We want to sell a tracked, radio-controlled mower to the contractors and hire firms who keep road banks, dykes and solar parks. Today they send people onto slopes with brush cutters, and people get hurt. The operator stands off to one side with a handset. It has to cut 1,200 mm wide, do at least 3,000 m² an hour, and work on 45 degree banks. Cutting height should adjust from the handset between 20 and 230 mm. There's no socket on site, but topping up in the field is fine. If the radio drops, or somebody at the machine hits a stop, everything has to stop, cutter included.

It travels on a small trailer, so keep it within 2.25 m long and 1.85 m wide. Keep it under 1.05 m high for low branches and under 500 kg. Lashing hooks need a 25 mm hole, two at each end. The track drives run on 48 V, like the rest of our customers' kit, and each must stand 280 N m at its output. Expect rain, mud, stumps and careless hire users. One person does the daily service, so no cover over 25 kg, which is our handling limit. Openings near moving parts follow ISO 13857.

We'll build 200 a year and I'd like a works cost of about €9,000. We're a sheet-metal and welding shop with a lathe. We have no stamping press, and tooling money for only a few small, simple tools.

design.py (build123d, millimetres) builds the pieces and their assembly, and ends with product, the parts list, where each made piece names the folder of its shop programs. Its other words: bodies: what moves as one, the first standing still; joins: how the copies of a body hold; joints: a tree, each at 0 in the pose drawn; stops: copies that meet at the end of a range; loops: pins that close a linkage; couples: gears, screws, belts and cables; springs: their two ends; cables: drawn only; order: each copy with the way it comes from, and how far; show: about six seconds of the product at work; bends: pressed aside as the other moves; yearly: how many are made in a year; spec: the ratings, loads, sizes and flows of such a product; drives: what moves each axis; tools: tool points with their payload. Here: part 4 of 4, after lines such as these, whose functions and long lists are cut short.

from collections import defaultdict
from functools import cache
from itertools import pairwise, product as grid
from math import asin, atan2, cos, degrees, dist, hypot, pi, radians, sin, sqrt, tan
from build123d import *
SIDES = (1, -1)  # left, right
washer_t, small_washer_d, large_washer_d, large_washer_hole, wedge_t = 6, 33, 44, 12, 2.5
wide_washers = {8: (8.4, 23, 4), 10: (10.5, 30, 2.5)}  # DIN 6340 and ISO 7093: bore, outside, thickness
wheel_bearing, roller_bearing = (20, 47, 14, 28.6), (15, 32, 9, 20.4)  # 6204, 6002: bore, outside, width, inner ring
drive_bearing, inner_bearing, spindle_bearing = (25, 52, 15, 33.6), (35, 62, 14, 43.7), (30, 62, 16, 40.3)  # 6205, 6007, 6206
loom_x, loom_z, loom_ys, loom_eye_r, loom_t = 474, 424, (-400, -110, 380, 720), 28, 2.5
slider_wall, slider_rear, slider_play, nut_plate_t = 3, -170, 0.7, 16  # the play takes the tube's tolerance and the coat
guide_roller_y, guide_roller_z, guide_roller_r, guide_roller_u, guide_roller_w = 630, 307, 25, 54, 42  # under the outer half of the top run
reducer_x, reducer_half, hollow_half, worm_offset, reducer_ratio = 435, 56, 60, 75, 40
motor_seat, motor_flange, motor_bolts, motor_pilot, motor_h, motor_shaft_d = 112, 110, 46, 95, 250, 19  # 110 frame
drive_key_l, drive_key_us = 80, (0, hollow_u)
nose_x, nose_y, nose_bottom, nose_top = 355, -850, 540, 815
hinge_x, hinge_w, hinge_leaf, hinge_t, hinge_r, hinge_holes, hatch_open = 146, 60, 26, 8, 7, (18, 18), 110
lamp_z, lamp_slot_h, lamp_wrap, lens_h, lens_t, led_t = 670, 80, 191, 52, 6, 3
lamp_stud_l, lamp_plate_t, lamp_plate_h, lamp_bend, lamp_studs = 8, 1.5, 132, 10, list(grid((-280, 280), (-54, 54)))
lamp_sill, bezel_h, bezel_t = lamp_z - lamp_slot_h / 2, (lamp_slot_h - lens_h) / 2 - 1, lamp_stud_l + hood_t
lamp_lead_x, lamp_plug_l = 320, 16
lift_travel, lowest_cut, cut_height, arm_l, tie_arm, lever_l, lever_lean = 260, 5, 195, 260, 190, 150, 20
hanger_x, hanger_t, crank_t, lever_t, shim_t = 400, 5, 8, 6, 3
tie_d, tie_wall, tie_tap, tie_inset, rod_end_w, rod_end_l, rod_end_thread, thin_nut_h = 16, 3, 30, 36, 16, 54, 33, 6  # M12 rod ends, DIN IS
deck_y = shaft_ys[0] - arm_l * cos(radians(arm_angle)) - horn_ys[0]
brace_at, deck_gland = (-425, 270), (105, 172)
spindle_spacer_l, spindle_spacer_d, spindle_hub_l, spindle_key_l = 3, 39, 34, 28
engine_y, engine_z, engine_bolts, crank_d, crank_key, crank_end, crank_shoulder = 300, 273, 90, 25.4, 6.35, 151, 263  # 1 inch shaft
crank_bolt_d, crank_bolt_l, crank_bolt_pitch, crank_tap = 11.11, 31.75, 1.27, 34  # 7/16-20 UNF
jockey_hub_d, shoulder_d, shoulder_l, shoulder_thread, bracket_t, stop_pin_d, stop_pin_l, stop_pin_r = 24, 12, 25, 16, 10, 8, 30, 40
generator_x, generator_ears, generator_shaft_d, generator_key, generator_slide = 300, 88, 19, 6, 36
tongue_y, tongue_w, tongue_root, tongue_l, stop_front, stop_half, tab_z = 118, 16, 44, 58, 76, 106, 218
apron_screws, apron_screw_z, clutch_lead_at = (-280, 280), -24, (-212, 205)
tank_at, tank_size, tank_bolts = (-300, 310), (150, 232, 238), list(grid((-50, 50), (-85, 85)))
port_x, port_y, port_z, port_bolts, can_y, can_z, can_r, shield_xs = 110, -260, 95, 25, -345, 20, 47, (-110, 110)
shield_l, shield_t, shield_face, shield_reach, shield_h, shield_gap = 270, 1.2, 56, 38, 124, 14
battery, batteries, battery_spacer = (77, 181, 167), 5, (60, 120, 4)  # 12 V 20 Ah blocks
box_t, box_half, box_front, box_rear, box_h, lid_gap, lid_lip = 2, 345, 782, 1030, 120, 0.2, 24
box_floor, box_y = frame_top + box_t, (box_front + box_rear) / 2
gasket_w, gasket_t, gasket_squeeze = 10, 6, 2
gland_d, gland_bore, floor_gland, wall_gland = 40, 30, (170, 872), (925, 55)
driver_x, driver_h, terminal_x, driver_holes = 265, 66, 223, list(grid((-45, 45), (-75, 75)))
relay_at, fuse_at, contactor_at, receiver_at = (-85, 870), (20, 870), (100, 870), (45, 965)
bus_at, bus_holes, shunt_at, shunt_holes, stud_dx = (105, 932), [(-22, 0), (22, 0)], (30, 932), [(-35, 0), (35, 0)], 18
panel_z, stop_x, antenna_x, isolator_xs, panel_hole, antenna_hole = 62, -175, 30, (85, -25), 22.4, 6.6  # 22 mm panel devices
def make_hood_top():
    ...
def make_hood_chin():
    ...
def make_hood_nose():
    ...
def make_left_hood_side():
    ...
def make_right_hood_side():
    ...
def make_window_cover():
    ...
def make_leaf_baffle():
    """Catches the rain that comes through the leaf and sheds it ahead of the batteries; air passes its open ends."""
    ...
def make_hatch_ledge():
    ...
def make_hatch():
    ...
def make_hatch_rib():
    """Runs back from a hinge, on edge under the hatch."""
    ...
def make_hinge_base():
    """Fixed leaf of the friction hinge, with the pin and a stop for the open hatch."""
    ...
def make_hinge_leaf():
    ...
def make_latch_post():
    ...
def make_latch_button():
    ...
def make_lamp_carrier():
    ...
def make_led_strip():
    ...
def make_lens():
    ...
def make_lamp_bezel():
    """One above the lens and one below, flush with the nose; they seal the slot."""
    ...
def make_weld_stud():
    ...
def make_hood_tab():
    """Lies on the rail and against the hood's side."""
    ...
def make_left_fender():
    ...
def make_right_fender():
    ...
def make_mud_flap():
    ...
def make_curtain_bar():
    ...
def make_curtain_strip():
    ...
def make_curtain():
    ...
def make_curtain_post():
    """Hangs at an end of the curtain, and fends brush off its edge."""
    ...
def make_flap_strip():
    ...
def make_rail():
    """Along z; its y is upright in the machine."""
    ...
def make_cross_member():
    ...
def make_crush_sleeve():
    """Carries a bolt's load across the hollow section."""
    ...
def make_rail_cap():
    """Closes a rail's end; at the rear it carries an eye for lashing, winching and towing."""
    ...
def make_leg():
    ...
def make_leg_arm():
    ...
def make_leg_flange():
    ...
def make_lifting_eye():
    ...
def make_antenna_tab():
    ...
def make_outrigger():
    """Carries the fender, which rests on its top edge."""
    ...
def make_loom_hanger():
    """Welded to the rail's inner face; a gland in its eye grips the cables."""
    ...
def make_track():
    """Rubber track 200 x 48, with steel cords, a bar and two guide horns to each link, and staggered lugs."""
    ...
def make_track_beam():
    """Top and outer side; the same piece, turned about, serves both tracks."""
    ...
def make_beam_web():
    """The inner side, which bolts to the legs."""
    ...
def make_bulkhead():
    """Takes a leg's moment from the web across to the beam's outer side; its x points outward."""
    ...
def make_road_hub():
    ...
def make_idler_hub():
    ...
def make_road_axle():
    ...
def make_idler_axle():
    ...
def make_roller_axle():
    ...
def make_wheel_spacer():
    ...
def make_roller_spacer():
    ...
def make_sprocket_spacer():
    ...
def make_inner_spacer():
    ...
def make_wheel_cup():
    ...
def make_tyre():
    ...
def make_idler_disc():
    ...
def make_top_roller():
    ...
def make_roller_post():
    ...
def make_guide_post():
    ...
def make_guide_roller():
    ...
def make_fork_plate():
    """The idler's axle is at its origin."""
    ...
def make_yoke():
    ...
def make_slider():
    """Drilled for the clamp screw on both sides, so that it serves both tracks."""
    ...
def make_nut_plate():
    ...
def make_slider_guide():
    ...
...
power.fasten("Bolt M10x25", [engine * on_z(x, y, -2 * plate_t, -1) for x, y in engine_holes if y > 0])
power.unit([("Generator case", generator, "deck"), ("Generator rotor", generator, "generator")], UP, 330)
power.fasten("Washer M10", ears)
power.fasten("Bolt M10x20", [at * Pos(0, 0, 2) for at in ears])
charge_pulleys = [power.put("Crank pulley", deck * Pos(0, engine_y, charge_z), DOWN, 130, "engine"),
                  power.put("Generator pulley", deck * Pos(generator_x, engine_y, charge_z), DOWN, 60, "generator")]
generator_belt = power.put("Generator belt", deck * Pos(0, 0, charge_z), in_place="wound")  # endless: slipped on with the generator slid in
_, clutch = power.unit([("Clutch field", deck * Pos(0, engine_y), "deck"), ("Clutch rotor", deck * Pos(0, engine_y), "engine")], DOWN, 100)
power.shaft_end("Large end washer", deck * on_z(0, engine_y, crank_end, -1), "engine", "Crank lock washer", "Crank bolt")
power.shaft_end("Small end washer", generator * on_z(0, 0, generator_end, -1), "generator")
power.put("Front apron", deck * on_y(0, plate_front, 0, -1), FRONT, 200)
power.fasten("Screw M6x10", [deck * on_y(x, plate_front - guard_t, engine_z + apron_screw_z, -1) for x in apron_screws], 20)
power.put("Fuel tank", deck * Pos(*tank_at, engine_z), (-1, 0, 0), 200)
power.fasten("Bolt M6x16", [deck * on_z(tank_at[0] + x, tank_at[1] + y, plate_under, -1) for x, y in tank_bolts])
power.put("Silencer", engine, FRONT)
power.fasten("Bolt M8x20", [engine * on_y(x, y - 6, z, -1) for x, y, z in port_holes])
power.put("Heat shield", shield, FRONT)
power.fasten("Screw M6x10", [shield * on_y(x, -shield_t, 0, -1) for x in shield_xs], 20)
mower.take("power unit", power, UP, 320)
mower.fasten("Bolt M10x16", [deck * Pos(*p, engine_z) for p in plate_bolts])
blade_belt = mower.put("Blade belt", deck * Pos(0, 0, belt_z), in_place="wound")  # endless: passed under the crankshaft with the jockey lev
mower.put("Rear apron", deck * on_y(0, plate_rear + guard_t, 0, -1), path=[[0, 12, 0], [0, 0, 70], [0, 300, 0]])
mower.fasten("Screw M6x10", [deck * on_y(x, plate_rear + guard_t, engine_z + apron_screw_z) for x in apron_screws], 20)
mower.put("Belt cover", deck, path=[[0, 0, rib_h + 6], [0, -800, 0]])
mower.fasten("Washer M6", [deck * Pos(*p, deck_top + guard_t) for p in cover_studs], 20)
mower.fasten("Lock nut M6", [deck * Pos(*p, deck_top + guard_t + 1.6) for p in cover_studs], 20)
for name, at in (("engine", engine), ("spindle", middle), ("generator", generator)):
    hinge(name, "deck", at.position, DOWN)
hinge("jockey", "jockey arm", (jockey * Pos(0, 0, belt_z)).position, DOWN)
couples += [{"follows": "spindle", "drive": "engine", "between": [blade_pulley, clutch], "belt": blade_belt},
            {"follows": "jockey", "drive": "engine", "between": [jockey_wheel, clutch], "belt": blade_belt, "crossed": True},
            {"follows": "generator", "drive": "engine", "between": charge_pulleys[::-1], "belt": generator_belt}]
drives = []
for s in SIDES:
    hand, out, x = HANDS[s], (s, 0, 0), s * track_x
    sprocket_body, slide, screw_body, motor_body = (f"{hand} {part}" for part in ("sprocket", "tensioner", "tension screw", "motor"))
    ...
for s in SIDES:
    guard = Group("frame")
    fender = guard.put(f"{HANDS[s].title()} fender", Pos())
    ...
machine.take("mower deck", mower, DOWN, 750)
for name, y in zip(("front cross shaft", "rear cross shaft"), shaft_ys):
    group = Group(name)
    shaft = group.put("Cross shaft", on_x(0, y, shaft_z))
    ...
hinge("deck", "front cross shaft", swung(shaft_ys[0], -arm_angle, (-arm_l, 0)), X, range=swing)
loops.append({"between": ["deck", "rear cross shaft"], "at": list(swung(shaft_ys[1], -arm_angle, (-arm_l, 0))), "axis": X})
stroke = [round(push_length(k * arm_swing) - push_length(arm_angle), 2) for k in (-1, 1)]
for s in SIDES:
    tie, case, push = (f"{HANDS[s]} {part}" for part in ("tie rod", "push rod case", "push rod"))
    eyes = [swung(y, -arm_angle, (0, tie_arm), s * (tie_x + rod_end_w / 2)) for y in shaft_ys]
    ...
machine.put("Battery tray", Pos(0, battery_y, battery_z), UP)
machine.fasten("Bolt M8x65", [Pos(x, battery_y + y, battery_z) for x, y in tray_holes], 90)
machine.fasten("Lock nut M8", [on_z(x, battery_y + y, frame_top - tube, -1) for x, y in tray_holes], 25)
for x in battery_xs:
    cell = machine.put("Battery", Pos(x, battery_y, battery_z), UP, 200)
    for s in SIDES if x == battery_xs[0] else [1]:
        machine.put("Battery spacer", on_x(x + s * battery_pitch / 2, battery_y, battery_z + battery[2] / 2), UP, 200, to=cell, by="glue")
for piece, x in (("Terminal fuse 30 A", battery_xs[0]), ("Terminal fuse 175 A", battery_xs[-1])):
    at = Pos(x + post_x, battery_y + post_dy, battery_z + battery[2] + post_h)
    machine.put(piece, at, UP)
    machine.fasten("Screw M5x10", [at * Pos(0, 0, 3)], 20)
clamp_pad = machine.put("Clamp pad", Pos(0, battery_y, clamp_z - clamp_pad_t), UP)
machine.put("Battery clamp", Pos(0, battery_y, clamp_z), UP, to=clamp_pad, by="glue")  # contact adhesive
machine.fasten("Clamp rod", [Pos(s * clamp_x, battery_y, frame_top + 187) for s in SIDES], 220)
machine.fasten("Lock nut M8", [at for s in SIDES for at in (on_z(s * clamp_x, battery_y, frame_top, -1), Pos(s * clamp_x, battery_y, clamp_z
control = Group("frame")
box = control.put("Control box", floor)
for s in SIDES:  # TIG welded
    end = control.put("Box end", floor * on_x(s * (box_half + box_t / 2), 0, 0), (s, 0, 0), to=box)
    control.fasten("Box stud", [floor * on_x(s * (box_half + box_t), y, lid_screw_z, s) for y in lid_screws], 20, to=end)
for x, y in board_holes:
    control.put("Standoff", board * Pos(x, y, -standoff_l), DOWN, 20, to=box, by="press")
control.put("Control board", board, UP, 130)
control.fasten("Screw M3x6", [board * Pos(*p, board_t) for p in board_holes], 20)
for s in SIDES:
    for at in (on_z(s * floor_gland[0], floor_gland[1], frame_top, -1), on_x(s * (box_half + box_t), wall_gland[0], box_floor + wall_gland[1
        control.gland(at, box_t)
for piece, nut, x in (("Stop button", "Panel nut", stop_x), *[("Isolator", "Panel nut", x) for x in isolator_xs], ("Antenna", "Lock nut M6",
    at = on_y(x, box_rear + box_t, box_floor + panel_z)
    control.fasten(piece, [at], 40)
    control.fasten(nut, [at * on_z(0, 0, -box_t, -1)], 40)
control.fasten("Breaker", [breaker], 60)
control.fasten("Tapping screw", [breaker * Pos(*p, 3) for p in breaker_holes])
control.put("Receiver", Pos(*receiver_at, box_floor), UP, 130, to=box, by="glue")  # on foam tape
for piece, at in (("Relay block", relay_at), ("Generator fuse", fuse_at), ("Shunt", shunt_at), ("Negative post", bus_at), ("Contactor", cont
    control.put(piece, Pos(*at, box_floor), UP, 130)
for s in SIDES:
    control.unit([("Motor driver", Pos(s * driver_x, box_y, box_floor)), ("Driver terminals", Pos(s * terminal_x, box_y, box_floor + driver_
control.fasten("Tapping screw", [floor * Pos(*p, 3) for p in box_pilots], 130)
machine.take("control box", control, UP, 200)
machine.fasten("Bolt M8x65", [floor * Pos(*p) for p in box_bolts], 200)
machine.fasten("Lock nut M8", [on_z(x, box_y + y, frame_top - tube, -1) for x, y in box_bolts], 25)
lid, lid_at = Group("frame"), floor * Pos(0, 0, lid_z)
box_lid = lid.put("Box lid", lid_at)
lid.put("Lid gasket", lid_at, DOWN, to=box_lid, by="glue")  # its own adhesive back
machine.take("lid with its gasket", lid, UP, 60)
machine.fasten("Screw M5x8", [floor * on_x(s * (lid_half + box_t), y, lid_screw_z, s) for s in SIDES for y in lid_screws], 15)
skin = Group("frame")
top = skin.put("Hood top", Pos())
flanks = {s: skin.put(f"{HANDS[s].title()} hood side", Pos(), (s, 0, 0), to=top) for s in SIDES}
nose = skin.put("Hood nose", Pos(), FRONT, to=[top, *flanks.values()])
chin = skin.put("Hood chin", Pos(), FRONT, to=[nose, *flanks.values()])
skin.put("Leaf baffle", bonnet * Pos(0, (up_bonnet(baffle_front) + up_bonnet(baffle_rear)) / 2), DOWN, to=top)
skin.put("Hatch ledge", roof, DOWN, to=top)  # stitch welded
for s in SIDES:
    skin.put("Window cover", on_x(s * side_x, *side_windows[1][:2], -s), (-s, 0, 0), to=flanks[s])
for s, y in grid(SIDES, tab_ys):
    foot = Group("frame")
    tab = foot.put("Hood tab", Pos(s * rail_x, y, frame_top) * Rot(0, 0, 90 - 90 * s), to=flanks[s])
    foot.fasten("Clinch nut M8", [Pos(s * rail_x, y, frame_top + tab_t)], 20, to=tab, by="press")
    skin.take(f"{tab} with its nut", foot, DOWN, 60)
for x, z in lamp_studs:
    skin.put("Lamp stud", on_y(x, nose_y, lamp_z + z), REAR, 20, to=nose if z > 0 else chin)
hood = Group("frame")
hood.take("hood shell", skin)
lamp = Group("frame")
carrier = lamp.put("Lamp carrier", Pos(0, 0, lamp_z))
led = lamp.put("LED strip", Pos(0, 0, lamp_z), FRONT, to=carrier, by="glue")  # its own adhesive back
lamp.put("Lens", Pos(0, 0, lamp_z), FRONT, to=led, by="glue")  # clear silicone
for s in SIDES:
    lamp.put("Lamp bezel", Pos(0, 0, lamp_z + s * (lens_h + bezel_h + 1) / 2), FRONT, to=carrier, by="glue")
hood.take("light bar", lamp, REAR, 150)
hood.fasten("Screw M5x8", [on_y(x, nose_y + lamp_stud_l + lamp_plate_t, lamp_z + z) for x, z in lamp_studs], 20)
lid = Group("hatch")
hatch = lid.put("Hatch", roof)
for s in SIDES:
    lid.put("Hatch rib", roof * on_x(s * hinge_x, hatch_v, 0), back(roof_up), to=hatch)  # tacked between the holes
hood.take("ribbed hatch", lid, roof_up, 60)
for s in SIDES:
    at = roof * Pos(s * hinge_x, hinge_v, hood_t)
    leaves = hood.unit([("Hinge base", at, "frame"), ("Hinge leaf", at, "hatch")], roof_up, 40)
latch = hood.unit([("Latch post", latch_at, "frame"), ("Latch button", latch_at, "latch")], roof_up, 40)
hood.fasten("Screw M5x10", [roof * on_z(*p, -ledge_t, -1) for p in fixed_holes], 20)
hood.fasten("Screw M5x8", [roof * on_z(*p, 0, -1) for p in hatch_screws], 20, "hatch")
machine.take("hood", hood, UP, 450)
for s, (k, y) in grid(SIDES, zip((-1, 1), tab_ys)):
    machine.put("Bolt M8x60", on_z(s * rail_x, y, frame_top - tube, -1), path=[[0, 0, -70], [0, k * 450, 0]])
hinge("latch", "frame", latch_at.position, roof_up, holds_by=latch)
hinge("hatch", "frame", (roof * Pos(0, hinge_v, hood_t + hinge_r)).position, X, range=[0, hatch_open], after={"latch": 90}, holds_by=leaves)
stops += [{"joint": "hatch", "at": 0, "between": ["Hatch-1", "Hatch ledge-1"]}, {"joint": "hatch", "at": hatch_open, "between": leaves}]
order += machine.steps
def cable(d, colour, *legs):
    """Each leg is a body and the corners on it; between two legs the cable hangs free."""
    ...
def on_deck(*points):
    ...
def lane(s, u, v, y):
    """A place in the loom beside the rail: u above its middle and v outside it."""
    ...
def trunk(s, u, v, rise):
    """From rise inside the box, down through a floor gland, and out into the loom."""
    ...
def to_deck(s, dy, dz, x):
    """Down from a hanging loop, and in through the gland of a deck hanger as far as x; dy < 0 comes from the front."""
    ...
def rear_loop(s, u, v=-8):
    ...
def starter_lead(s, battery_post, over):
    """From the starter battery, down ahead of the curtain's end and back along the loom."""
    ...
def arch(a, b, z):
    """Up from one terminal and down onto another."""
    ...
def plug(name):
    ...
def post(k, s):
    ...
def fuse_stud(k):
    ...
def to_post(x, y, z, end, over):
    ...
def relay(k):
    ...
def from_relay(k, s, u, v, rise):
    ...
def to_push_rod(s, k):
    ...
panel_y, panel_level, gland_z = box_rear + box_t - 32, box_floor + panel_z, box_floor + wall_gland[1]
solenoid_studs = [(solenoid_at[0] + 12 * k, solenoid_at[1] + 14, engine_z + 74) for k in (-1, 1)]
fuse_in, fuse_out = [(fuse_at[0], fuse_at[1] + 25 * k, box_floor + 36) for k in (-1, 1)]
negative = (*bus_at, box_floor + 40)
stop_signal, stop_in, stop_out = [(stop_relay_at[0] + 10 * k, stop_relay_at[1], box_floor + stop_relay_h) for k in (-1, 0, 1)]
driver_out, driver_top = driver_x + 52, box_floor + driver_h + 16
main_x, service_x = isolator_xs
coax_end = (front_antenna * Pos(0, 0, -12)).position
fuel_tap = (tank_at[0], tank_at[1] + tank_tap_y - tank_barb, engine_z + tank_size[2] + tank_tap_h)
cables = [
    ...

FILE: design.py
    *[cable(d, colour, ("frame", [(s * driver_out, wall_gland[0] + dy, gland_z), (s * (reducer_x - 32), wall_gland[0] + dy, gland_z)]))
      for s in SIDES for d, colour, dy in ((15, "orange", -6), (7, "black", 8))],
    *[cable(7, colour, ("frame", [start, (*start[:2], 603), *trunk(1, u, -8, 603), *rear_loop(1, u)]),
            on_deck(*to_deck(1, 7, u, 325 + u), (325 + u, deck_gland[0] + 7, engine_z + 180 - u), (325 + u, engine_y - 45, engine_z + 180 - u)))
      for colour, start, u in (("red", fuse_in, -4), ("black", negative, 4))],
    cable(3, "grey", ("frame", [(*shunt_at, box_floor + 20), (*shunt_at, 598), *trunk(1, 10.5, -4, 598), *rear_loop(1, 10.5, -4)]),
          on_deck(*to_deck(1, 3, 11, 334), (334, deck_gland[0] + 3, engine_z + 190), (315, engine_y - 100, engine_z + 190), (315, engine_y - 45, engine_z + 190))),
    cable(4, "black", ("frame", [*from_relay(3, 1, 0, 2.5, 590), lane(1, 0, 2.5, -430), lane(1, -12, 18, -500), lane(1, -12, 18, -605), (loom_x + 18, -605, lamp_z),
                                 (lamp_lead_x, -770, lamp_z), (lamp_lead_x, nose_y + lamp_stud_l + lamp_plug_l, lamp_z)])),
    to_push_rod(1, 7),
    to_push_rod(-1, 4),
    cable(8, "red", ("frame", [(service_x - 5, panel_y, panel_level), (service_x - 5, 955, panel_level), (-130, 955, 586), *trunk(-1, 9, 4, 586),
                               *to_post(*lane(-1, 9, 4, -556), fuse_stud(0), 740)])),
    cable(6, "red", ("frame", [(service_x + 5, panel_y, panel_level), (service_x + 5, 905, panel_level), (-60, 856, 582), (*relay(1)[:2], 582), relay(1)])),
    cable(12, "black", starter_lead(-1, post(0, -1), 760),
          on_deck(*to_deck(-1, -6, 0, 328), (-328, 99, engine_z + 42), (-190, 99, engine_z + 42), (-190, engine_y, engine_z + 30), (-148, engine_y, engine_z + 30))),
    cable(9, "black", ("frame", [*from_relay(5, -1, 0, -8, 606), *rear_loop(-1, 0)]),
          on_deck(*to_deck(-1, 7, 0, 340), (-340, 112, engine_z + 236), (-222, 95, engine_z + 236), (-222, engine_y - 165, engine_z + 236))),
    cable(4, "grey", ("frame", [plug("throttle"), (*plug("throttle")[:2], 546), (-50, 950, 590), *trunk(-1, -9, -2, 590), *rear_loop(-1, -9, -2)]),
          on_deck(*to_deck(-1, 3, -10, 350), (-350, 116, engine_z + 244), (-205, 80, engine_z + 244), (-205, engine_y - 165, engine_z + 244))),
    cable(12, "red", starter_lead(1, post(0, 1), 775), on_deck(*to_deck(1, -6, 0, 322), (322, 99, engine_z + 130), (*solenoid_studs[1][:2], engine_z + 130), solenoid_studs[1])),
    cable(7, "red", on_deck(solenoid_studs[0], (*solenoid_studs[0][:2], engine_z + 110), (200, engine_y + 75, engine_z + 110), (176, engine_y + 75, engine_z + 110))),
    cable(4, "black", on_deck((clutch_lead_at[0], engine_y - 120, engine_z + 225), (*clutch_lead_at, engine_z + 225), (*clutch_lead_at, tab_z), (-110, engine_y, tab_z), (-70, engine_y, tab_z))),
    # Fuel hose, clipped on at both ends; listed with the cables
    cable(8, "grey", on_deck(fuel_tap, (tank_at[0], 157, fuel_tap[2]), (-235, 157, fuel_tap[2]))),
    cable(4, "red", ("frame", arch(relay(4), plug("supply"), 570))),
    cable(6, "grey", ("frame", arch(relay(6), plug("relays"), 575))),
    cable(5, "grey", ("frame", arch(relay(0), plug("sensors"), 580))),
    cable(3, "black", ("frame", arch(relay(2), (contactor_at[0], contactor_at[1] - 20, box_floor + 60), 596))),
    *[cable(4, "grey", ("frame", arch(plug(f"{HANDS[s]} driver"), (s * terminal_x, box_y, driver_top), 603))) for s in SIDES],
    cable(4, "grey", ("frame", arch(plug("receiver"), (*receiver_at, box_floor + 16), 548))),
    cable(4, "yellow", ("frame", [stop_in, (*stop_in[:2], panel_level), (stop_x, panel_y, panel_level)])),
    cable(4, "yellow", ("frame", arch(plug("stop"), stop_out, 578))),
    cable(3, "grey", ("frame", arch((receiver_at[0] + 15, receiver_at[1], box_floor + 16), stop_signal, 612))),
    cable(2, "black", ("frame", [(antenna_x, box_rear + box_t - 12, panel_level), (antenna_x, receiver_at[1] + 10, panel_level), (antenna_x, receiver_at[1] + 10, box_floor + 16)])),
    cable(3, "black", ("frame", [(receiver_at[0], receiver_at[1] - 10, box_floor + 16), (receiver_at[0], receiver_at[1] - 10, 600), *trunk(-1, -8, 8, 600),
                                 lane(-1, -8, 8, -590), (coax_end.X, -590, coax_end.Z), coax_end])),
]


# ---------------------------------------------------------------- pieces

PAINT, BLACK, ZINC, BLUE_ZINC = "#3a3c40 paint", "#1c1d1f paint", "zinc steel", "#9cc4ea zinc steel"
SHEET, MILD, STRONG, LIGHT = "steel DC01", "mild steel S235", "structural steel S355", "aluminium 5052-H32"


def made(material, finish, *names):
    return {name: {"folder": name.lower().replace(" ", "_"), "material": material, "finish": finish} for name in names}


def thread(d, a, b, male=False):
    return {"male": male, "d": d, "pitch": pitches[d], "from": list(a), "to": list(b)}


def tapped(d, points, z0, z1):
    return [thread(d, (*p, z0), (*p, z1)) for p in points]


def bought(name, grams, finish="black plastic", material="steel", threads=None, **more):
    return {"bought": name, "grams": grams, "finish": finish, "material": material, **({"threads": threads} if threads else {}), **more}


ENGINE = "petrol motor, V-twin 764 cc 27 hp, vertical shaft, electric start, automatic choke, screen guard and 6 V 2 A throttle servo"
MOTOR = "brushless motor 48 V 2000 W 3000 rpm with Hall sensors and spring-applied brake with hand release"
REDUCER = "worm reducer size 075, 40:1, hollow output 28"
PUSH_ROD = "linear actuator 12 V 96 W 3000 N, 150 stroke, with limit switches and potentiometer"
DRIVER = "brushless motor driver 48 V 60 A, 100 A peak, cooled through its base, with brake output"
CLUTCH = "electromagnetic clutch-brake 12 V 50 W with B pulley"
GENERATOR = "permanent-magnet generator 48 V 3000 W with charge regulator and shunt input"
GUIDE = "steel roller 50 x 38 with sealed bearing, bore 10"
JOCKEY, HINGE, LATCH = "flat belt idler 76 with sealed bearing", "one-way torque hinge 60, free to open, 5 N m to close, stop at 110", "turn-button latch with detent"
bearings = [(6002, roller_bearing, 30), (6204, wheel_bearing, 106), (6205, drive_bearing, 128), (6007, inner_bearing, 155), (6206, spindle_bearing, 200)]
clearance_class = {6205: " C3", 6007: " C3", 6206: " C4"}  # both rings of these are pressed
hex_bolts = [(6, 16), (8, 20), (8, 25), (8, 60), (8, 65), (8, 70), (10, 16), (10, 20), (10, 25), (10, 45), (10, 60), (12, 40), (12, 45)]

pieces = {
    **made(LIGHT, PAINT, "Hood top", "Hood nose", "Hood chin", "Left hood side", "Right hood side", "Hatch", "Hatch ledge", "Leaf baffle", "Left fender", "Right fender",
           "Hood tab", "Hatch rib", "Window cover"),
    **made(SHEET, BLACK, "Battery clamp"),
    **made(LIGHT, BLACK, "Lamp carrier", "Battery tray", "Control box", "Box end", "Box lid"),
    **made(LIGHT, "aluminium", "Belt cover", "Front apron", "Rear apron"),  # left bright, to throw back the silencer's heat
    **made(MILD, BLACK, "Rail", "Cross member", "Leg", "Leg arm", "Leg flange", "Block pad", "Lifting eye", "Anchor lug", "Slider guide", "Screw post", "Roller post",
           "Torque tube", "Reducer flange", "Slider", "Nut plate", "Yoke", "Fork plate", "Idler hub", "Idler disc", "Track beam", "Beam web", "Flap strip", "Lift lever", "Tie rod",
           "Deck top", "Deck rib", "Spindle doubler", "Engine seat", "Jockey bracket", "Engine plate", "Clutch stop",
           "Crush sleeve", "Curtain bar", "Curtain strip", "Bearing cap", "Outrigger", "Loom hanger", "Bulkhead", "Rail cap", "Antenna tab", "Drive gusset",
           "Guide post", "Curtain post", "Jockey arm", "Jockey hub", "Spring post", "Spring lug"),
    **made(STRONG, ZINC, "Block sleeve"),
    **made(STRONG, BLACK, "Outer cheek", "Inner cheek", "Cross shaft", "Bell crank", "Deck hanger", "Blade carrier", "Carrier hub", "Deck rim", "End rim", "Crank rib", "Skid", "Skid web"),
    **made(SHEET, BLUE_ZINC, "Wheel cup"),
    **made(MILD, BLUE_ZINC, "Road hub"),  # hubs' seats are sized again after welding
    **made("steel C45", BLUE_ZINC, "Small end washer", "Large end washer"),
    **made("free-cutting steel 11SMnPb30", ZINC, "Wheel spacer", "Roller spacer", "Sprocket spacer", "Inner spacer", "Spindle spacer"),
    **made("steel C45", ZINC, "Road axle", "Idler axle", "Roller axle", "Spindle", "Hanger pin", "Push rod pin"),
    **made("alloy steel 42CrMo4", ZINC, "Drive shaft"),  # bar as sold, quenched and tempered
    **made("alloy steel 42CrMo4", "blackened steel", "Blade bush"),
    **made("alloy steel 42CrMo4", BLACK, "Blade"),
    **made("ductile iron", BLACK, "Sprocket"),
    **made("aluminium 6061-T6", "aluminium", "Spindle housing", "Crank pulley", "Generator pulley"),
    **made("stainless steel 430", "stainless steel", "Heat shield", "Tail pipe", "Pipe foot"),
    **made("PA6", "#e9e6b8 plastic", "Top roller"),
    **made("acetal (POM)", "black plastic", "Shaft block"),
    **made("acrylic", "#f0eeff plastic", "Lens"),
    **made("rubber EPDM", "black rubber", "Mud flap", "Curtain", "Clamp pad", "Battery spacer"),
    **made("rubber NR", "black rubber", "Tyre"),
    **made("FR4", "green plastic", "Control board"),
    "Track": bought("rubber track 200 x 48 x 82 links, steel cored", 24000, "#2b2b2c rubber", "rubber"),
    "Lamp bezel": bought(f"EPDM sponge strip {bezel_h:g} x {bezel_t}, self-adhesive, cut from the roll", 25, "black rubber", "foam"),
    "Lid gasket": bought(f"EPDM sponge strip {gasket_w} x {gasket_t}, self-adhesive, cut from the roll", 20, "black rubber", "foam"),
    "Blade belt": bought("V-belt B, aramid cord, 17 x 1290 pitch length", 260, "black rubber", "rubber"),
    "Generator belt": bought("V-belt AX, cogged, 13 x 885", 100, "black rubber", "rubber EPDM"),
    "Blade pulley": bought("V-belt pulley SPB 280, bore 28 keyed", 4000, "blackened steel", "cast iron"),
    "Jockey sleeve": bought(JOCKEY, 70, ZINC),
    "Jockey wheel": bought(JOCKEY, 280, ZINC),
    "Guide sleeve": bought(GUIDE, 95, ZINC),
    "Guide roller": bought(GUIDE, 260, BLUE_ZINC),
    "Jockey spring": bought("extension spring 3.6 x 26 x 222, 50 coils, 3 N/mm, 50 N initial tension, full loops", 300, ZINC, "spring steel"),
    "Shoulder screw": bought(f"shoulder screw ISO 7379 {shoulder_d} x {shoulder_l}, M10", 45, "blackened steel", threads=[thread(10, (0, 0, 0), (0, 0, -shoulder_thread), True)]),
    "Stop pin": {"bought": f"ISO2338 {stop_pin_d}x{stop_pin_l}"},
    "Screen guard": bought(ENGINE, 400, "#2a2b2d paint"),
    "Engine block": bought(ENGINE, 29600, "#2a2b2d paint", "aluminium", [*tapped(10, engine_holes, 0, 22), *[thread(8, (x, y, z), (x, y + 18, z)) for x, y, z in port_holes]]),
    "Crankshaft": bought(ENGINE, 10000, "steel", threads=tapped(crank_bolt_d, [(0, 0)], crank_end - engine_z + 1, crank_end - engine_z + 1 + crank_tap)),
    "Crank bolt": bought("hexagon bolt 7/16-20 UNF x 1 1/4 inch, grade 8", 36, ZINC, threads=[thread(crank_bolt_d, (0, 0, 0), (0, 0, -crank_bolt_l), True)]),
    "Crank lock washer": bought("wedge-lock washer pair 7/16 inch", 3, ZINC),
    "Pipe wrap": bought("glass-fibre exhaust wrap 50 wide, 550 C, with two steel ties", 120, "#c9c2ad fabric", "fabric"),
    "Pipe clamp": bought("exhaust band clamp 32", 50, "stainless steel", "stainless steel"),
    "Spark arrester": bought("spark arrester for 32 pipe, 0.6 screen, with clamp", 150, "stainless steel", "stainless steel"),

    "Silencer": bought("silencer for V-twin, aluminised steel", 2600, "steel", threads=[thread(6, (x, can_y - can_r - shield_gap, can_z), (x, can_y - can_r - 1, can_z)) for x in shield_xs]),
    "Fuel tank": bought("fuel tank 7 L with roll-over vent cap, tap, and weighted pick-up on a flexible hose", 900, "#d8d6cc plastic", "HDPE", tapped(6, tank_bolts, 0, 13)),
    "Starter solenoid": bought("starter solenoid 12 V 200 A", 200, "brass"),
    "Clutch field": bought(CLUTCH, 1400, "blackened steel"),
    "Clutch rotor": bought(CLUTCH, 2900, ZINC),
    "Generator case": bought(GENERATOR, 5200, "aluminium", "aluminium", tapped(10, [(0, s * generator_ears) for s in SIDES], 0, 14)),
    "Generator rotor": bought(GENERATOR, 2600, "steel", threads=tapped(10, [(0, 0)], generator_end + 1, generator_end + 26)),
    "Motor case": bought(MOTOR, 6100, "aluminium", "aluminium"),
    "Motor rotor": bought(MOTOR, 2500, "steel"),
    "Reducer case": bought(REDUCER, 4900, "#3d5f8c paint", "aluminium", [*[thread(8, a, b) for a, b in reducer_threads], *tapped(8, [(x, y - worm_offset) for x, y in motor_holes], motor_seat, motor_seat - 14)]),
    "Worm wheel": bought(REDUCER, 3000, "bronze", "bronze"),
    "Worm": bought(REDUCER, 1100, "steel"),
    "Push rod case": bought(PUSH_ROD, 1900, "aluminium", "aluminium"),
    "Push rod": bought(PUSH_ROD, 400, "stainless steel", "stainless steel"),
    "Rod end": bought("rod end DIN ISO 12240-4, male M12", 90, ZINC, threads=[thread(12, (0, 0, rod_end_thread - rod_end_l), (0, 0, -rod_end_l), True)]),
    "Shim pack": bought("three shim washers DIN 988 12 x 18 x 1", 3, "steel"),
    "Bush": bought("flanged plain bearing 12 x 14 x 9, bronze", 6, "bronze", "bronze"),
    "Battery": bought("sealed lead-acid battery 12 V 20 Ah", 6000, material="ABS", threads=tapped(5, battery_posts, battery[2] + post_h, battery[2] + 3)),
    **{f"Terminal fuse {amps} A": bought(f"battery terminal fuse 58 V {amps} A with holder", 60, "red plastic", "PA6") for amps in (30, 175)},
    "Motor driver": bought(DRIVER, 900, "black paint", "aluminium"),
    "Driver terminals": bought(DRIVER, 50, material="PA6"),
    "Relay block": bought("relay and fuse block, 8 x 12 V 30 A", 380, material="PA6"),
    "Contactor": bought("DC contactor 48 V 200 A with precharge relay, coil 12 V", 450, material="PA6"),
    "Breaker": bought("DC circuit breaker 48 V 150 A, panel mount, sealed", 140, material="PA6"),
    "Generator fuse": bought("bolt-down fuse 58 V 80 A with holder", 70, material="PA6"),
    "Shunt": bought("current shunt 200 A 50 mV on an insulated base", 100, "brass"),
    "Receiver": bought("radio receiver 2.4 GHz, 5 V, two antenna inputs, with failsafe", 20, material="ABS"),
    "Antenna": bought("antenna 2.4 GHz, bulkhead mount", 20, material="ABS", threads=[thread(6, (0, 0, 0), (0, 0, -12), True)]),
    "Stop relay": bought("radio-control relay switch 5 V, 10 A contact, open without signal", 25, material="PA6"),
    "Stop button": bought("emergency stop switch 22 mm, 12 V 10 A, latching", 50, "red plastic", "PA6", [thread(22, (0, 0, 0), (0, 0, -14), True)]),
    "Isolator": bought("battery isolator switch 48 V 200 A", 120, "red plastic", "PA6", [thread(22, (0, 0, 0), (0, 0, -14), True)]),
    "Panel nut": bought("panel nut M22 x 1.5", 4, material="PA6", threads=tapped(22, [(0, 0)], 0, 6)),
    "Gland": bought("cable gland M40 x 1.5 with multi-hole insert", 35, material="PA6", threads=[thread(40, (0, 0, 0), (0, 0, -12), True)]),
    "Gland nut": bought("gland lock nut M40 x 1.5", 8, material="PA6", threads=tapped(40, [(0, 0)], 0, 7)),
    "LED strip": bought("LED light strip 12 V 24 W, white, sealed, self-adhesive, with socket", 150, "white plastic", "PC"),
    "Hinge base": bought(HINGE, 70, BLACK, "zinc", tapped(5, [(s * hinge_holes[0], -hinge_holes[1]) for s in SIDES], 0, hinge_t)),
    "Hinge leaf": bought(HINGE, 60, BLACK, "zinc", tapped(5, [(s * hinge_holes[0], hinge_holes[1]) for s in SIDES], 0, hinge_t)),
    "Latch post": bought(LATCH, 25, BLACK, "zinc", tapped(5, [(0, 0)], 0, 9)),
    "Latch button": bought(LATCH, 35, material="PA6"),
    **dict.fromkeys(("Lamp stud", "Box stud"), bought("weld stud ISO 13918 IT M5 x 8, AlMg3", 1.4, "aluminium", LIGHT, tapped(5, [(0, 0)], lamp_stud_l, 0.8))),
    "Cover stud": {"bought": "STUD M6x15"},
    "Pivot washer": bought("thick washer DIN 7349 M12", 27, ZINC),
    "Wedge washer": bought("wedge-lock washer pair DIN 25201 M10", 2, ZINC),
    "Cable bush": bought("cable bush 10 x 6, ribbed", 1, material="PA6"),
    "Clinch nut": {"bought": "CLINCH M6"},
    "Clinch nut M8": bought("self-clinching nut M8", 4, ZINC, threads=tapped(8, [(0, 0)], -1.4, 5.5)),
    **{f"Wide washer M{d}": bought(f"{kind} M{d}", grams, "blackened steel") for d, kind, grams in ((8, "hardened clamping washer DIN 6340", 11), (10, "washer ISO 7093", 12))},
    "Weld nut M8": bought("weld nut DIN 929 M8", 6, "steel", threads=tapped(8, [(0, 0)], 0, 6.5)),
    "Weld nut M10": bought("weld nut DIN 929 M10", 11, "steel", threads=tapped(10, [(0, 0)], 0, 8)),
    "Short key": bought(f"parallel key DIN 6885 8 x 7 x {spindle_key_l}", 12, "steel"),
    "Long key": bought(f"parallel key DIN 6885 8 x 7 x {drive_key_l}", 34, "steel"),
    **{f"{ring} ring {size}": bought(f"ball bearing {size}-2RS{clearance_class.get(size, '')}, {d} x {outside} x {width}", round(share * grams), "steel")
       for size, (d, outside, width, _), grams in bearings for ring, share in (("Inner", 0.3), ("Outer", 0.7))},
    "Negative post": bought("insulated junction post M8, 48 V 200 A", 60, material="PA6"),
    **{f"Bolt M{d}x{length}": {"bought": f"ISO4017 M{d}x{length}"} for d, length in hex_bolts},
    **{f"Screw M{d}x{length}": {"bought": f"ISO7380 M{d}x{length}"} for d, length in ((3, 6), (5, 8), (5, 10), (6, 10), (6, 12), (6, 16))},
    **{f"Lock nut M{d}": {"bought": f"ISO7040 M{d}"} for d in (6, 8, 10, 12)},
    **{f"Washer M{d}": {"bought": f"ISO7089 M{d}"} for d in (6, 8, 10, 16)},
    "Axle screw": {"bought": "ISO7380 M10x20"},
    "Tension screw": {"bought": "ISO4017 M16x180"},
    **{f"Thin nut M{d}": {"bought": f"ISO4035 M{d}"} for d in (12, 16)},
    "Cap screw M8x20": {"bought": "ISO4762 M8x20"},
    "Clamp rod": {"bought": "ROD M8x200"},
    "Tapping screw": {"bought": "TAPPING 4.2x9.5"},
    "Standoff": {"bought": "STANDOFF M3x10"},
    "E-clip": {"bought": "DIN6799 10"},
}
pieces["Nut plate"]["threads"] = tapped(16, [(0, 0)], 0, nut_plate_t)

if __name__ == "__main__":
    assembly = Compound(children=[
        *[at * make_hood_top() for at in places["Hood top"]],  # Hood top
        *[at * make_hood_nose() for at in places["Hood nose"]],  # Hood nose
        *[at * make_hood_chin() for at in places["Hood chin"]],  # Hood chin
        *[at * make_left_hood_side() for at in places["Left hood side"]],  # Left hood side
        *[at * make_right_hood_side() for at in places["Right hood side"]],  # Right hood side
        *[at * make_hatch() for at in places["Hatch"]],  # Hatch
        *[at * make_hatch_ledge() for at in places["Hatch ledge"]],  # Hatch ledge
        *[at * make_leaf_baffle() for at in places["Leaf baffle"]],  # Leaf baffle
        *[at * make_left_fender() for at in places["Left fender"]],  # Left fender
        *[at * make_right_fender() for at in places["Right fender"]],  # Right fender
        *[at * make_battery_clamp() for at in places["Battery clamp"]],  # Battery clamp
        *[at * make_lamp_carrier() for at in places["Lamp carrier"]],  # Lamp carrier
        *[at * make_battery_tray() for at in places["Battery tray"]],  # Battery tray
        *[at * make_control_box() for at in places["Control box"]],  # Control box
        *[at * make_box_lid() for at in places["Box lid"]],  # Box lid
        *[at * make_belt_cover() for at in places["Belt cover"]],  # Belt cover
        *[at * make_front_apron() for at in places["Front apron"]],  # Front apron
        *[at * make_rear_apron() for at in places["Rear apron"]],  # Rear apron
        *[at * make_hood_tab() for at in places["Hood tab"]],  # Hood tab
        *[at * make_hatch_rib() for at in places["Hatch rib"]],  # Hatch rib
        *[at * make_rail() for at in places["Rail"]],  # Rail
        *[at * make_cross_member() for at in places["Cross member"]],  # Cross member
        *[at * make_leg() for at in places["Leg"]],  # Leg
        *[at * make_leg_arm() for at in places["Leg arm"]],  # Leg arm
        *[at * make_leg_flange() for at in places["Leg flange"]],  # Leg flange
        *[at * make_block_pad() for at in places["Block pad"]],  # Block pad
        *[at * make_lifting_eye() for at in places["Lifting eye"]],  # Lifting eye
        *[at * make_anchor_lug() for at in places["Anchor lug"]],  # Anchor lug
        *[at * make_slider_guide() for at in places["Slider guide"]],  # Slider guide
        *[at * make_screw_post() for at in places["Screw post"]],  # Screw post
        *[at * make_roller_post() for at in places["Roller post"]],  # Roller post
        *[at * make_torque_tube() for at in places["Torque tube"]],  # Torque tube
        *[at * make_reducer_flange() for at in places["Reducer flange"]],  # Reducer flange
        *[at * make_slider() for at in places["Slider"]],  # Slider
        *[at * make_nut_plate() for at in places["Nut plate"]],  # Nut plate
        *[at * make_yoke() for at in places["Yoke"]],  # Yoke
        *[at * make_fork_plate() for at in places["Fork plate"]],  # Fork plate
        *[at * make_idler_hub() for at in places["Idler hub"]],  # Idler hub
        *[at * make_idler_disc() for at in places["Idler disc"]],  # Idler disc
        *[at * make_track_beam() for at in places["Track beam"]],  # Track beam
        *[at * make_beam_web() for at in places["Beam web"]],  # Beam web
        *[at * make_flap_strip() for at in places["Flap strip"]],  # Flap strip
        *[at * make_lift_lever() for at in places["Lift lever"]],  # Lift lever
        *[at * make_tie_rod() for at in places["Tie rod"]],  # Tie rod
        *[at * make_deck_top() for at in places["Deck top"]],  # Deck top
        *[at * make_deck_rim() for at in places["Deck rim"]],  # Deck rim
        *[at * make_deck_rib() for at in places["Deck rib"]],  # Deck rib
        *[at * make_spindle_doubler() for at in places["Spindle doubler"]],  # Spindle doubler
        *[at * make_engine_seat() for at in places["Engine seat"]],  # Engine seat
        *[at * make_jockey_bracket() for at in places["Jockey bracket"]],  # Jockey bracket
        *[at * make_engine_plate() for at in places["Engine plate"]],  # Engine plate
        *[at * make_clutch_stop() for at in places["Clutch stop"]],  # Clutch stop
        *[at * make_crush_sleeve() for at in places["Crush sleeve"]],  # Crush sleeve
        *[at * make_curtain_bar() for at in places["Curtain bar"]],  # Curtain bar
        *[at * make_curtain_strip() for at in places["Curtain strip"]],  # Curtain strip
        *[at * make_bearing_cap() for at in places["Bearing cap"]],  # Bearing cap
        *[at * make_outrigger() for at in places["Outrigger"]],  # Outrigger
        *[at * make_loom_hanger() for at in places["Loom hanger"]],  # Loom hanger
        *[at * make_bulkhead() for at in places["Bulkhead"]],  # Bulkhead
        *[at * make_block_sleeve() for at in places["Block sleeve"]],  # Block sleeve
        *[at * make_outer_cheek() for at in places["Outer cheek"]],  # Outer cheek
        *[at * make_inner_cheek() for at in places["Inner cheek"]],  # Inner cheek
        *[at * make_cross_shaft() for at in places["Cross shaft"]],  # Cross shaft
        *[at * make_bell_crank() for at in places["Bell crank"]],  # Bell crank
        *[at * make_deck_hanger() for at in places["Deck hanger"]],  # Deck hanger
        *[at * make_blade_carrier() for at in places["Blade carrier"]],  # Blade carrier
        *[at * make_carrier_hub() for at in places["Carrier hub"]],  # Carrier hub
        *[at * make_wheel_cup() for at in places["Wheel cup"]],  # Wheel cup
        *[at * make_road_hub() for at in places["Road hub"]],  # Road hub
        *[at * make_small_end_washer() for at in places["Small end washer"]],  # Small end washer
        *[at * make_large_end_washer() for at in places["Large end washer"]],  # Large end washer
        *[at * make_wheel_spacer() for at in places["Wheel spacer"]],  # Wheel spacer
        *[at * make_roller_spacer() for at in places["Roller spacer"]],  # Roller spacer
        *[at * make_sprocket_spacer() for at in places["Sprocket spacer"]],  # Sprocket spacer
        *[at * make_inner_spacer() for at in places["Inner spacer"]],  # Inner spacer
        *[at * make_spindle_spacer() for at in places["Spindle spacer"]],  # Spindle spacer
        *[at * make_road_axle() for at in places["Road axle"]],  # Road axle
        *[at * make_idler_axle() for at in places["Idler axle"]],  # Idler axle
        *[at * make_roller_axle() for at in places["Roller axle"]],  # Roller axle
        *[at * make_spindle() for at in places["Spindle"]],  # Spindle
        *[at * make_hanger_pin() for at in places["Hanger pin"]],  # Hanger pin
        *[at * make_push_rod_pin() for at in places["Push rod pin"]],  # Push rod pin
        *[at * make_drive_shaft() for at in places["Drive shaft"]],  # Drive shaft
        *[at * make_blade_bush() for at in places["Blade bush"]],  # Blade bush
        *[at * make_blade() for at in places["Blade"]],  # Blade
        *[at * make_sprocket() for at in places["Sprocket"]],  # Sprocket
        *[at * make_spindle_housing() for at in places["Spindle housing"]],  # Spindle housing
        *[at * make_crank_pulley() for at in places["Crank pulley"]],  # Crank pulley
        *[at * make_generator_pulley() for at in places["Generator pulley"]],  # Generator pulley
        *[at * make_heat_shield() for at in places["Heat shield"]],  # Heat shield
        *[at * make_top_roller() for at in places["Top roller"]],  # Top roller
        *[at * make_shaft_block() for at in places["Shaft block"]],  # Shaft block
        *[at * make_lens() for at in places["Lens"]],  # Lens
        *[at * make_mud_flap() for at in places["Mud flap"]],  # Mud flap
        *[at * make_curtain() for at in places["Curtain"]],  # Curtain
        *[at * make_clamp_pad() for at in places["Clamp pad"]],  # Clamp pad
        *[at * make_battery_spacer() for at in places["Battery spacer"]],  # Battery spacer
        *[at * make_tyre() for at in places["Tyre"]],  # Tyre
        *[at * make_window_cover() for at in places["Window cover"]],  # Window cover
        *[at * make_lamp_bezel() for at in places["Lamp bezel"]],  # Lamp bezel
        *[at * make_rail_cap() for at in places["Rail cap"]],  # Rail cap
        *[at * make_antenna_tab() for at in places["Antenna tab"]],  # Antenna tab
        *[at * make_drive_gusset() for at in places["Drive gusset"]],  # Drive gusset
        *[at * make_skid() for at in places["Skid"]],  # Skid
        *[at * make_skid_web() for at in places["Skid web"]],  # Skid web
        *[at * make_crank_rib() for at in places["Crank rib"]],  # Crank rib
        *[at * make_end_rim() for at in places["End rim"]],  # End rim
        *[at * make_jockey_arm() for at in places["Jockey arm"]],  # Jockey arm
        *[at * make_jockey_hub() for at in places["Jockey hub"]],  # Jockey hub
        *[at * make_spring_post() for at in places["Spring post"]],  # Spring post
        *[at * make_spring_lug() for at in places["Spring lug"]],  # Spring lug
        *[at * make_tail_pipe() for at in places["Tail pipe"]],  # Tail pipe
        *[at * make_pipe_foot() for at in places["Pipe foot"]],  # Pipe foot
        *[at * make_box_end() for at in places["Box end"]],  # Box end
        *[at * make_lid_gasket() for at in places["Lid gasket"]],  # Lid gasket
        *[at * make_guide_post() for at in places["Guide post"]],  # Guide post

        *[at * make_curtain_post() for at in places["Curtain post"]],  # Curtain post
        *[at * make_control_board() for at in places["Control board"]],  # Control board
        *[at * make_track() for at in places["Track"]],  # Track
        *[at * make_blade_belt() for at in places["Blade belt"]],  # Blade belt
        *[at * make_generator_belt() for at in places["Generator belt"]],  # Generator belt
        *[at * make_blade_pulley() for at in places["Blade pulley"]],  # Blade pulley
        *[at * make_jockey_sleeve() for at in places["Jockey sleeve"]],  # Jockey sleeve
        *[at * make_jockey_wheel() for at in places["Jockey wheel"]],  # Jockey wheel
        *[at * make_engine_block() for at in places["Engine block"]],  # Engine block
        *[at * make_crankshaft() for at in places["Crankshaft"]],  # Crankshaft
        *[at * make_silencer() for at in places["Silencer"]],  # Silencer
        *[at * make_fuel_tank() for at in places["Fuel tank"]],  # Fuel tank
        *[at * make_solenoid() for at in places["Starter solenoid"]],  # Starter solenoid
        *[at * make_clutch_field() for at in places["Clutch field"]],  # Clutch field
        *[at * make_clutch_rotor() for at in places["Clutch rotor"]],  # Clutch rotor
        *[at * make_generator_case() for at in places["Generator case"]],  # Generator case
        *[at * make_generator_rotor() for at in places["Generator rotor"]],  # Generator rotor
        *[at * make_motor_case() for at in places["Motor case"]],  # Motor case
        *[at * make_motor_rotor() for at in places["Motor rotor"]],  # Motor rotor
        *[at * make_reducer_case() for at in places["Reducer case"]],  # Reducer case
        *[at * make_worm_wheel() for at in places["Worm wheel"]],  # Worm wheel
        *[at * make_worm() for at in places["Worm"]],  # Worm
        *[at * make_push_rod_case() for at in places["Push rod case"]],  # Push rod case
        *[at * make_push_rod() for at in places["Push rod"]],  # Push rod
        *[at * make_bush() for at in places["Bush"]],  # Bush
        *[at * make_battery() for at in places["Battery"]],  # Battery
        *[at * make_terminal_fuse() for at in places["Terminal fuse 30 A"]],  # Terminal fuse 30 A
        *[at * make_terminal_fuse() for at in places["Terminal fuse 175 A"]],  # Terminal fuse 175 A
        *[at * make_motor_driver() for at in places["Motor driver"]],  # Motor driver
        *[at * make_driver_terminals() for at in places["Driver terminals"]],  # Driver terminals
        *[at * make_relay_block() for at in places["Relay block"]],  # Relay block
        *[at * make_contactor() for at in places["Contactor"]],  # Contactor
        *[at * make_breaker() for at in places["Breaker"]],  # Breaker
        *[at * make_receiver() for at in places["Receiver"]],  # Receiver
        *[at * make_antenna() for at in places["Antenna"]],  # Antenna
        *[at * make_stop_relay() for at in places["Stop relay"]],  # Stop relay
        *[at * make_stop_button() for at in places["Stop button"]],  # Stop button
        *[at * make_isolator() for at in places["Isolator"]],  # Isolator
        *[at * make_nut(22, 28, 6) for at in places["Panel nut"]],  # Panel nut
        *[at * make_gland() for at in places["Gland"]],  # Gland
        *[at * make_nut(40, 48, 7) for at in places["Gland nut"]],  # Gland nut
        *[at * make_led_strip() for at in places["LED strip"]],  # LED strip
        *[at * make_hinge_base() for at in places["Hinge base"]],  # Hinge base
        *[at * make_hinge_leaf() for at in places["Hinge leaf"]],  # Hinge leaf
        *[at * make_latch_post() for at in places["Latch post"]],  # Latch post
        *[at * make_latch_button() for at in places["Latch button"]],  # Latch button
        *[at * make_weld_stud() for at in places["Lamp stud"]],  # Lamp stud
        *[at * make_cover_stud() for at in places["Cover stud"]],  # Cover stud
        *[at * make_pivot_washer() for at in places["Pivot washer"]],  # Pivot washer
        *[at * make_wedge_washer() for at in places["Wedge washer"]],  # Wedge washer
        *[at * make_cable_bush() for at in places["Cable bush"]],  # Cable bush
        *[at * make_clinch_nut(6) for at in places["Clinch nut"]],  # Clinch nut
        *[at * make_nut(8, 14, 6.5) for at in places["Weld nut M8"]],  # Weld nut M8
        *[at * make_nut(10, 17, 8) for at in places["Weld nut M10"]],  # Weld nut M10
        *[at * make_key(spindle_key_l) for at in places["Short key"]],  # Short key
        *[at * make_key(drive_key_l) for at in places["Long key"]],  # Long key
        *[at * make_inner_ring(roller_bearing) for at in places["Inner ring 6002"]],  # Inner ring 6002
        *[at * make_outer_ring(roller_bearing) for at in places["Outer ring 6002"]],  # Outer ring 6002
        *[at * make_inner_ring(wheel_bearing) for at in places["Inner ring 6204"]],  # Inner ring 6204
        *[at * make_outer_ring(wheel_bearing) for at in places["Outer ring 6204"]],  # Outer ring 6204
        *[at * make_inner_ring(drive_bearing) for at in places["Inner ring 6205"]],  # Inner ring 6205
        *[at * make_outer_ring(drive_bearing) for at in places["Outer ring 6205"]],  # Outer ring 6205
        *[at * make_inner_ring(spindle_bearing) for at in places["Inner ring 6206"]],  # Inner ring 6206
        *[at * make_outer_ring(spindle_bearing) for at in places["Outer ring 6206"]],  # Outer ring 6206
        *[at * make_negative_post() for at in places["Negative post"]],  # Negative post
        *[at * make_hex_bolt(6, 16) for at in places["Bolt M6x16"]],  # Bolt M6x16
        *[at * make_hex_bolt(8, 20) for at in places["Bolt M8x20"]],  # Bolt M8x20
        *[at * make_hex_bolt(8, 25) for at in places["Bolt M8x25"]],  # Bolt M8x25
        *[at * make_hex_bolt(8, 60) for at in places["Bolt M8x60"]],  # Bolt M8x60
        *[at * make_hex_bolt(8, 65) for at in places["Bolt M8x65"]],  # Bolt M8x65
        *[at * make_hex_bolt(8, 70) for at in places["Bolt M8x70"]],  # Bolt M8x70
        *[at * make_hex_bolt(10, 16) for at in places["Bolt M10x16"]],  # Bolt M10x16
        *[at * make_hex_bolt(10, 20) for at in places["Bolt M10x20"]],  # Bolt M10x20
        *[at * make_hex_bolt(10, 25) for at in places["Bolt M10x25"]],  # Bolt M10x25
        *[at * make_hex_bolt(10, 45) for at in places["Bolt M10x45"]],  # Bolt M10x45
        *[at * make_hex_bolt(10, 60) for at in places["Bolt M10x60"]],  # Bolt M10x60
        *[at * make_hex_bolt(12, 40) for at in places["Bolt M12x40"]],  # Bolt M12x40
        *[at * make_hex_bolt(12, 45) for at in places["Bolt M12x45"]],  # Bolt M12x45
        *[at * make_button_screw(3, 6) for at in places["Screw M3x6"]],  # Screw M3x6
        *[at * make_button_screw(5, 8) for at in places["Screw M5x8"]],  # Screw M5x8
        *[at * make_button_screw(5, 10) for at in places["Screw M5x10"]],  # Screw M5x10
        *[at * make_button_screw(6, 10) for at in places["Screw M6x10"]],  # Screw M6x10
        *[at * make_button_screw(6, 12) for at in places["Screw M6x12"]],  # Screw M6x12
        *[at * make_button_screw(6, 16) for at in places["Screw M6x16"]],  # Screw M6x16
        *[at * make_lock_nut(6) for at in places["Lock nut M6"]],  # Lock nut M6
        *[at * make_lock_nut(8) for at in places["Lock nut M8"]],  # Lock nut M8
        *[at * make_lock_nut(10) for at in places["Lock nut M10"]],  # Lock nut M10
        *[at * make_lock_nut(12) for at in places["Lock nut M12"]],  # Lock nut M12
        *[at * make_washer(6) for at in places["Washer M6"]],  # Washer M6
        *[at * make_washer(8) for at in places["Washer M8"]],  # Washer M8
        *[at * make_washer(10) for at in places["Washer M10"]],  # Washer M10
        *[at * make_washer(16) for at in places["Washer M16"]],  # Washer M16
        *[at * make_button_screw(10, 20) for at in places["Axle screw"]],  # Axle screw
        *[at * make_hex_bolt(16, 180) for at in places["Tension screw"]],  # Tension screw
        *[at * make_nut(16, 24, 8) for at in places["Thin nut M16"]],  # Thin nut M16
        *[at * make_threaded_rod(8, 200) for at in places["Clamp rod"]],  # Clamp rod
        *[at * make_tapping_screw() for at in places["Tapping screw"]],  # Tapping screw
        *[at * make_standoff() for at in places["Standoff"]],  # Standoff
        *[at * make_e_clip() for at in places["E-clip"]],  # E-clip
        *[at * make_ring(10.2, 22, guide_roller_w) for at in places["Guide sleeve"]],  # Guide sleeve
        *[at * make_guide_roller() for at in places["Guide roller"]],  # Guide roller
        *[at * make_jockey_spring() for at in places["Jockey spring"]],  # Jockey spring
        *[at * make_shoulder_screw() for at in places["Shoulder screw"]],  # Shoulder screw
        *[at * make_stop_pin() for at in places["Stop pin"]],  # Stop pin
        *[at * make_screen_guard() for at in places["Screen guard"]],  # Screen guard
        *[at * make_pipe_wrap() for at in places["Pipe wrap"]],  # Pipe wrap
        *[at * make_pipe_clamp() for at in places["Pipe clamp"]],  # Pipe clamp
        *[at * make_spark_arrester() for at in places["Spark arrester"]],  # Spark arrester
        *[at * make_rod_end() for at in places["Rod end"]],  # Rod end
        *[at * make_generator_fuse() for at in places["Generator fuse"]],  # Generator fuse
        *[at * make_shunt() for at in places["Shunt"]],  # Shunt
        *[at * make_hex_bolt(crank_bolt_d, crank_bolt_l) for at in places["Crank bolt"]],  # Crank bolt
        *[at * make_ring(11.4, 18.5, wedge_t) for at in places["Crank lock washer"]],  # Crank lock washer
        *[at * make_ring(12.1, 18, shim_t) for at in places["Shim pack"]],  # Shim pack
        *[at * make_ring(*wide_washers[8]) for at in places["Wide washer M8"]],  # Wide washer M8
        *[at * make_ring(*wide_washers[10]) for at in places["Wide washer M10"]],  # Wide washer M10
        *[at * make_clinch_nut(8) for at in places["Clinch nut M8"]],  # Clinch nut M8
        *[at * make_weld_stud() for at in places["Box stud"]],  # Box stud
        *[at * make_nut(12, 18, thin_nut_h) for at in places["Thin nut M12"]],  # Thin nut M12
        *[at * make_cap_screw() for at in places["Cap screw M8x20"]],  # Cap screw M8x20
        *[at * make_inner_ring(inner_bearing) for at in places["Inner ring 6007"]],  # Inner ring 6007
        *[at * make_outer_ring(inner_bearing) for at in places["Outer ring 6007"]],  # Outer ring 6007
    ])

product = {
    "name": "Tracked radio-controlled slope mower, 1200 mm cut",
    "yearly": 200,
    "pieces": pieces,
    "bodies": dict(bodies),
    "joins": joins,
    "joints": joints,
    "stops": stops,
    "loops": loops,
    "couples": couples,
    "springs": [{"copy": spring, "from": ["jockey arm", list(spring_start)], "to": ["deck", list(spring_end)]}],
    "bends": [[blade_belt, jockey_wheel]],
    "drives": [*drives, {"joint": "engine", "by": engine_parts, "rated": 53, "peak": 56, "speed": 21600}],
    "tools": [{"on": "Blade carrier-1", "at": [0, deck_y, cut_height], "payload_kg": 0}],
    "cables": cables,
    "order": order,
    "show": [
        {"move": {"left push rod": stroke[0], "engine": 720}, "seconds": 1.3},
        {"move": {"left sprocket": 540, "right sprocket": 540, "engine": 2160}, "seconds": 1.5, "steady": True},
        {"move": {"left sprocket": 900, "right sprocket": 180, "engine": 3240}, "seconds": 1.1, "steady": True},
        {"move": {"left push rod": stroke[1], "engine": 3600}, "seconds": 1.3},
        {"move": {"latch": 90}, "seconds": 0.4},
        {"move": {"hatch": 100}, "seconds": 0.9},
    ],
    "spec": {"grams": 396900, "size": [1640, None, None], "volts": 48,
             "loads": [{"joint": "left sprocket", "newton_metres": 280}, {"joint": "right sprocket", "newton_metres": 280}]},
}
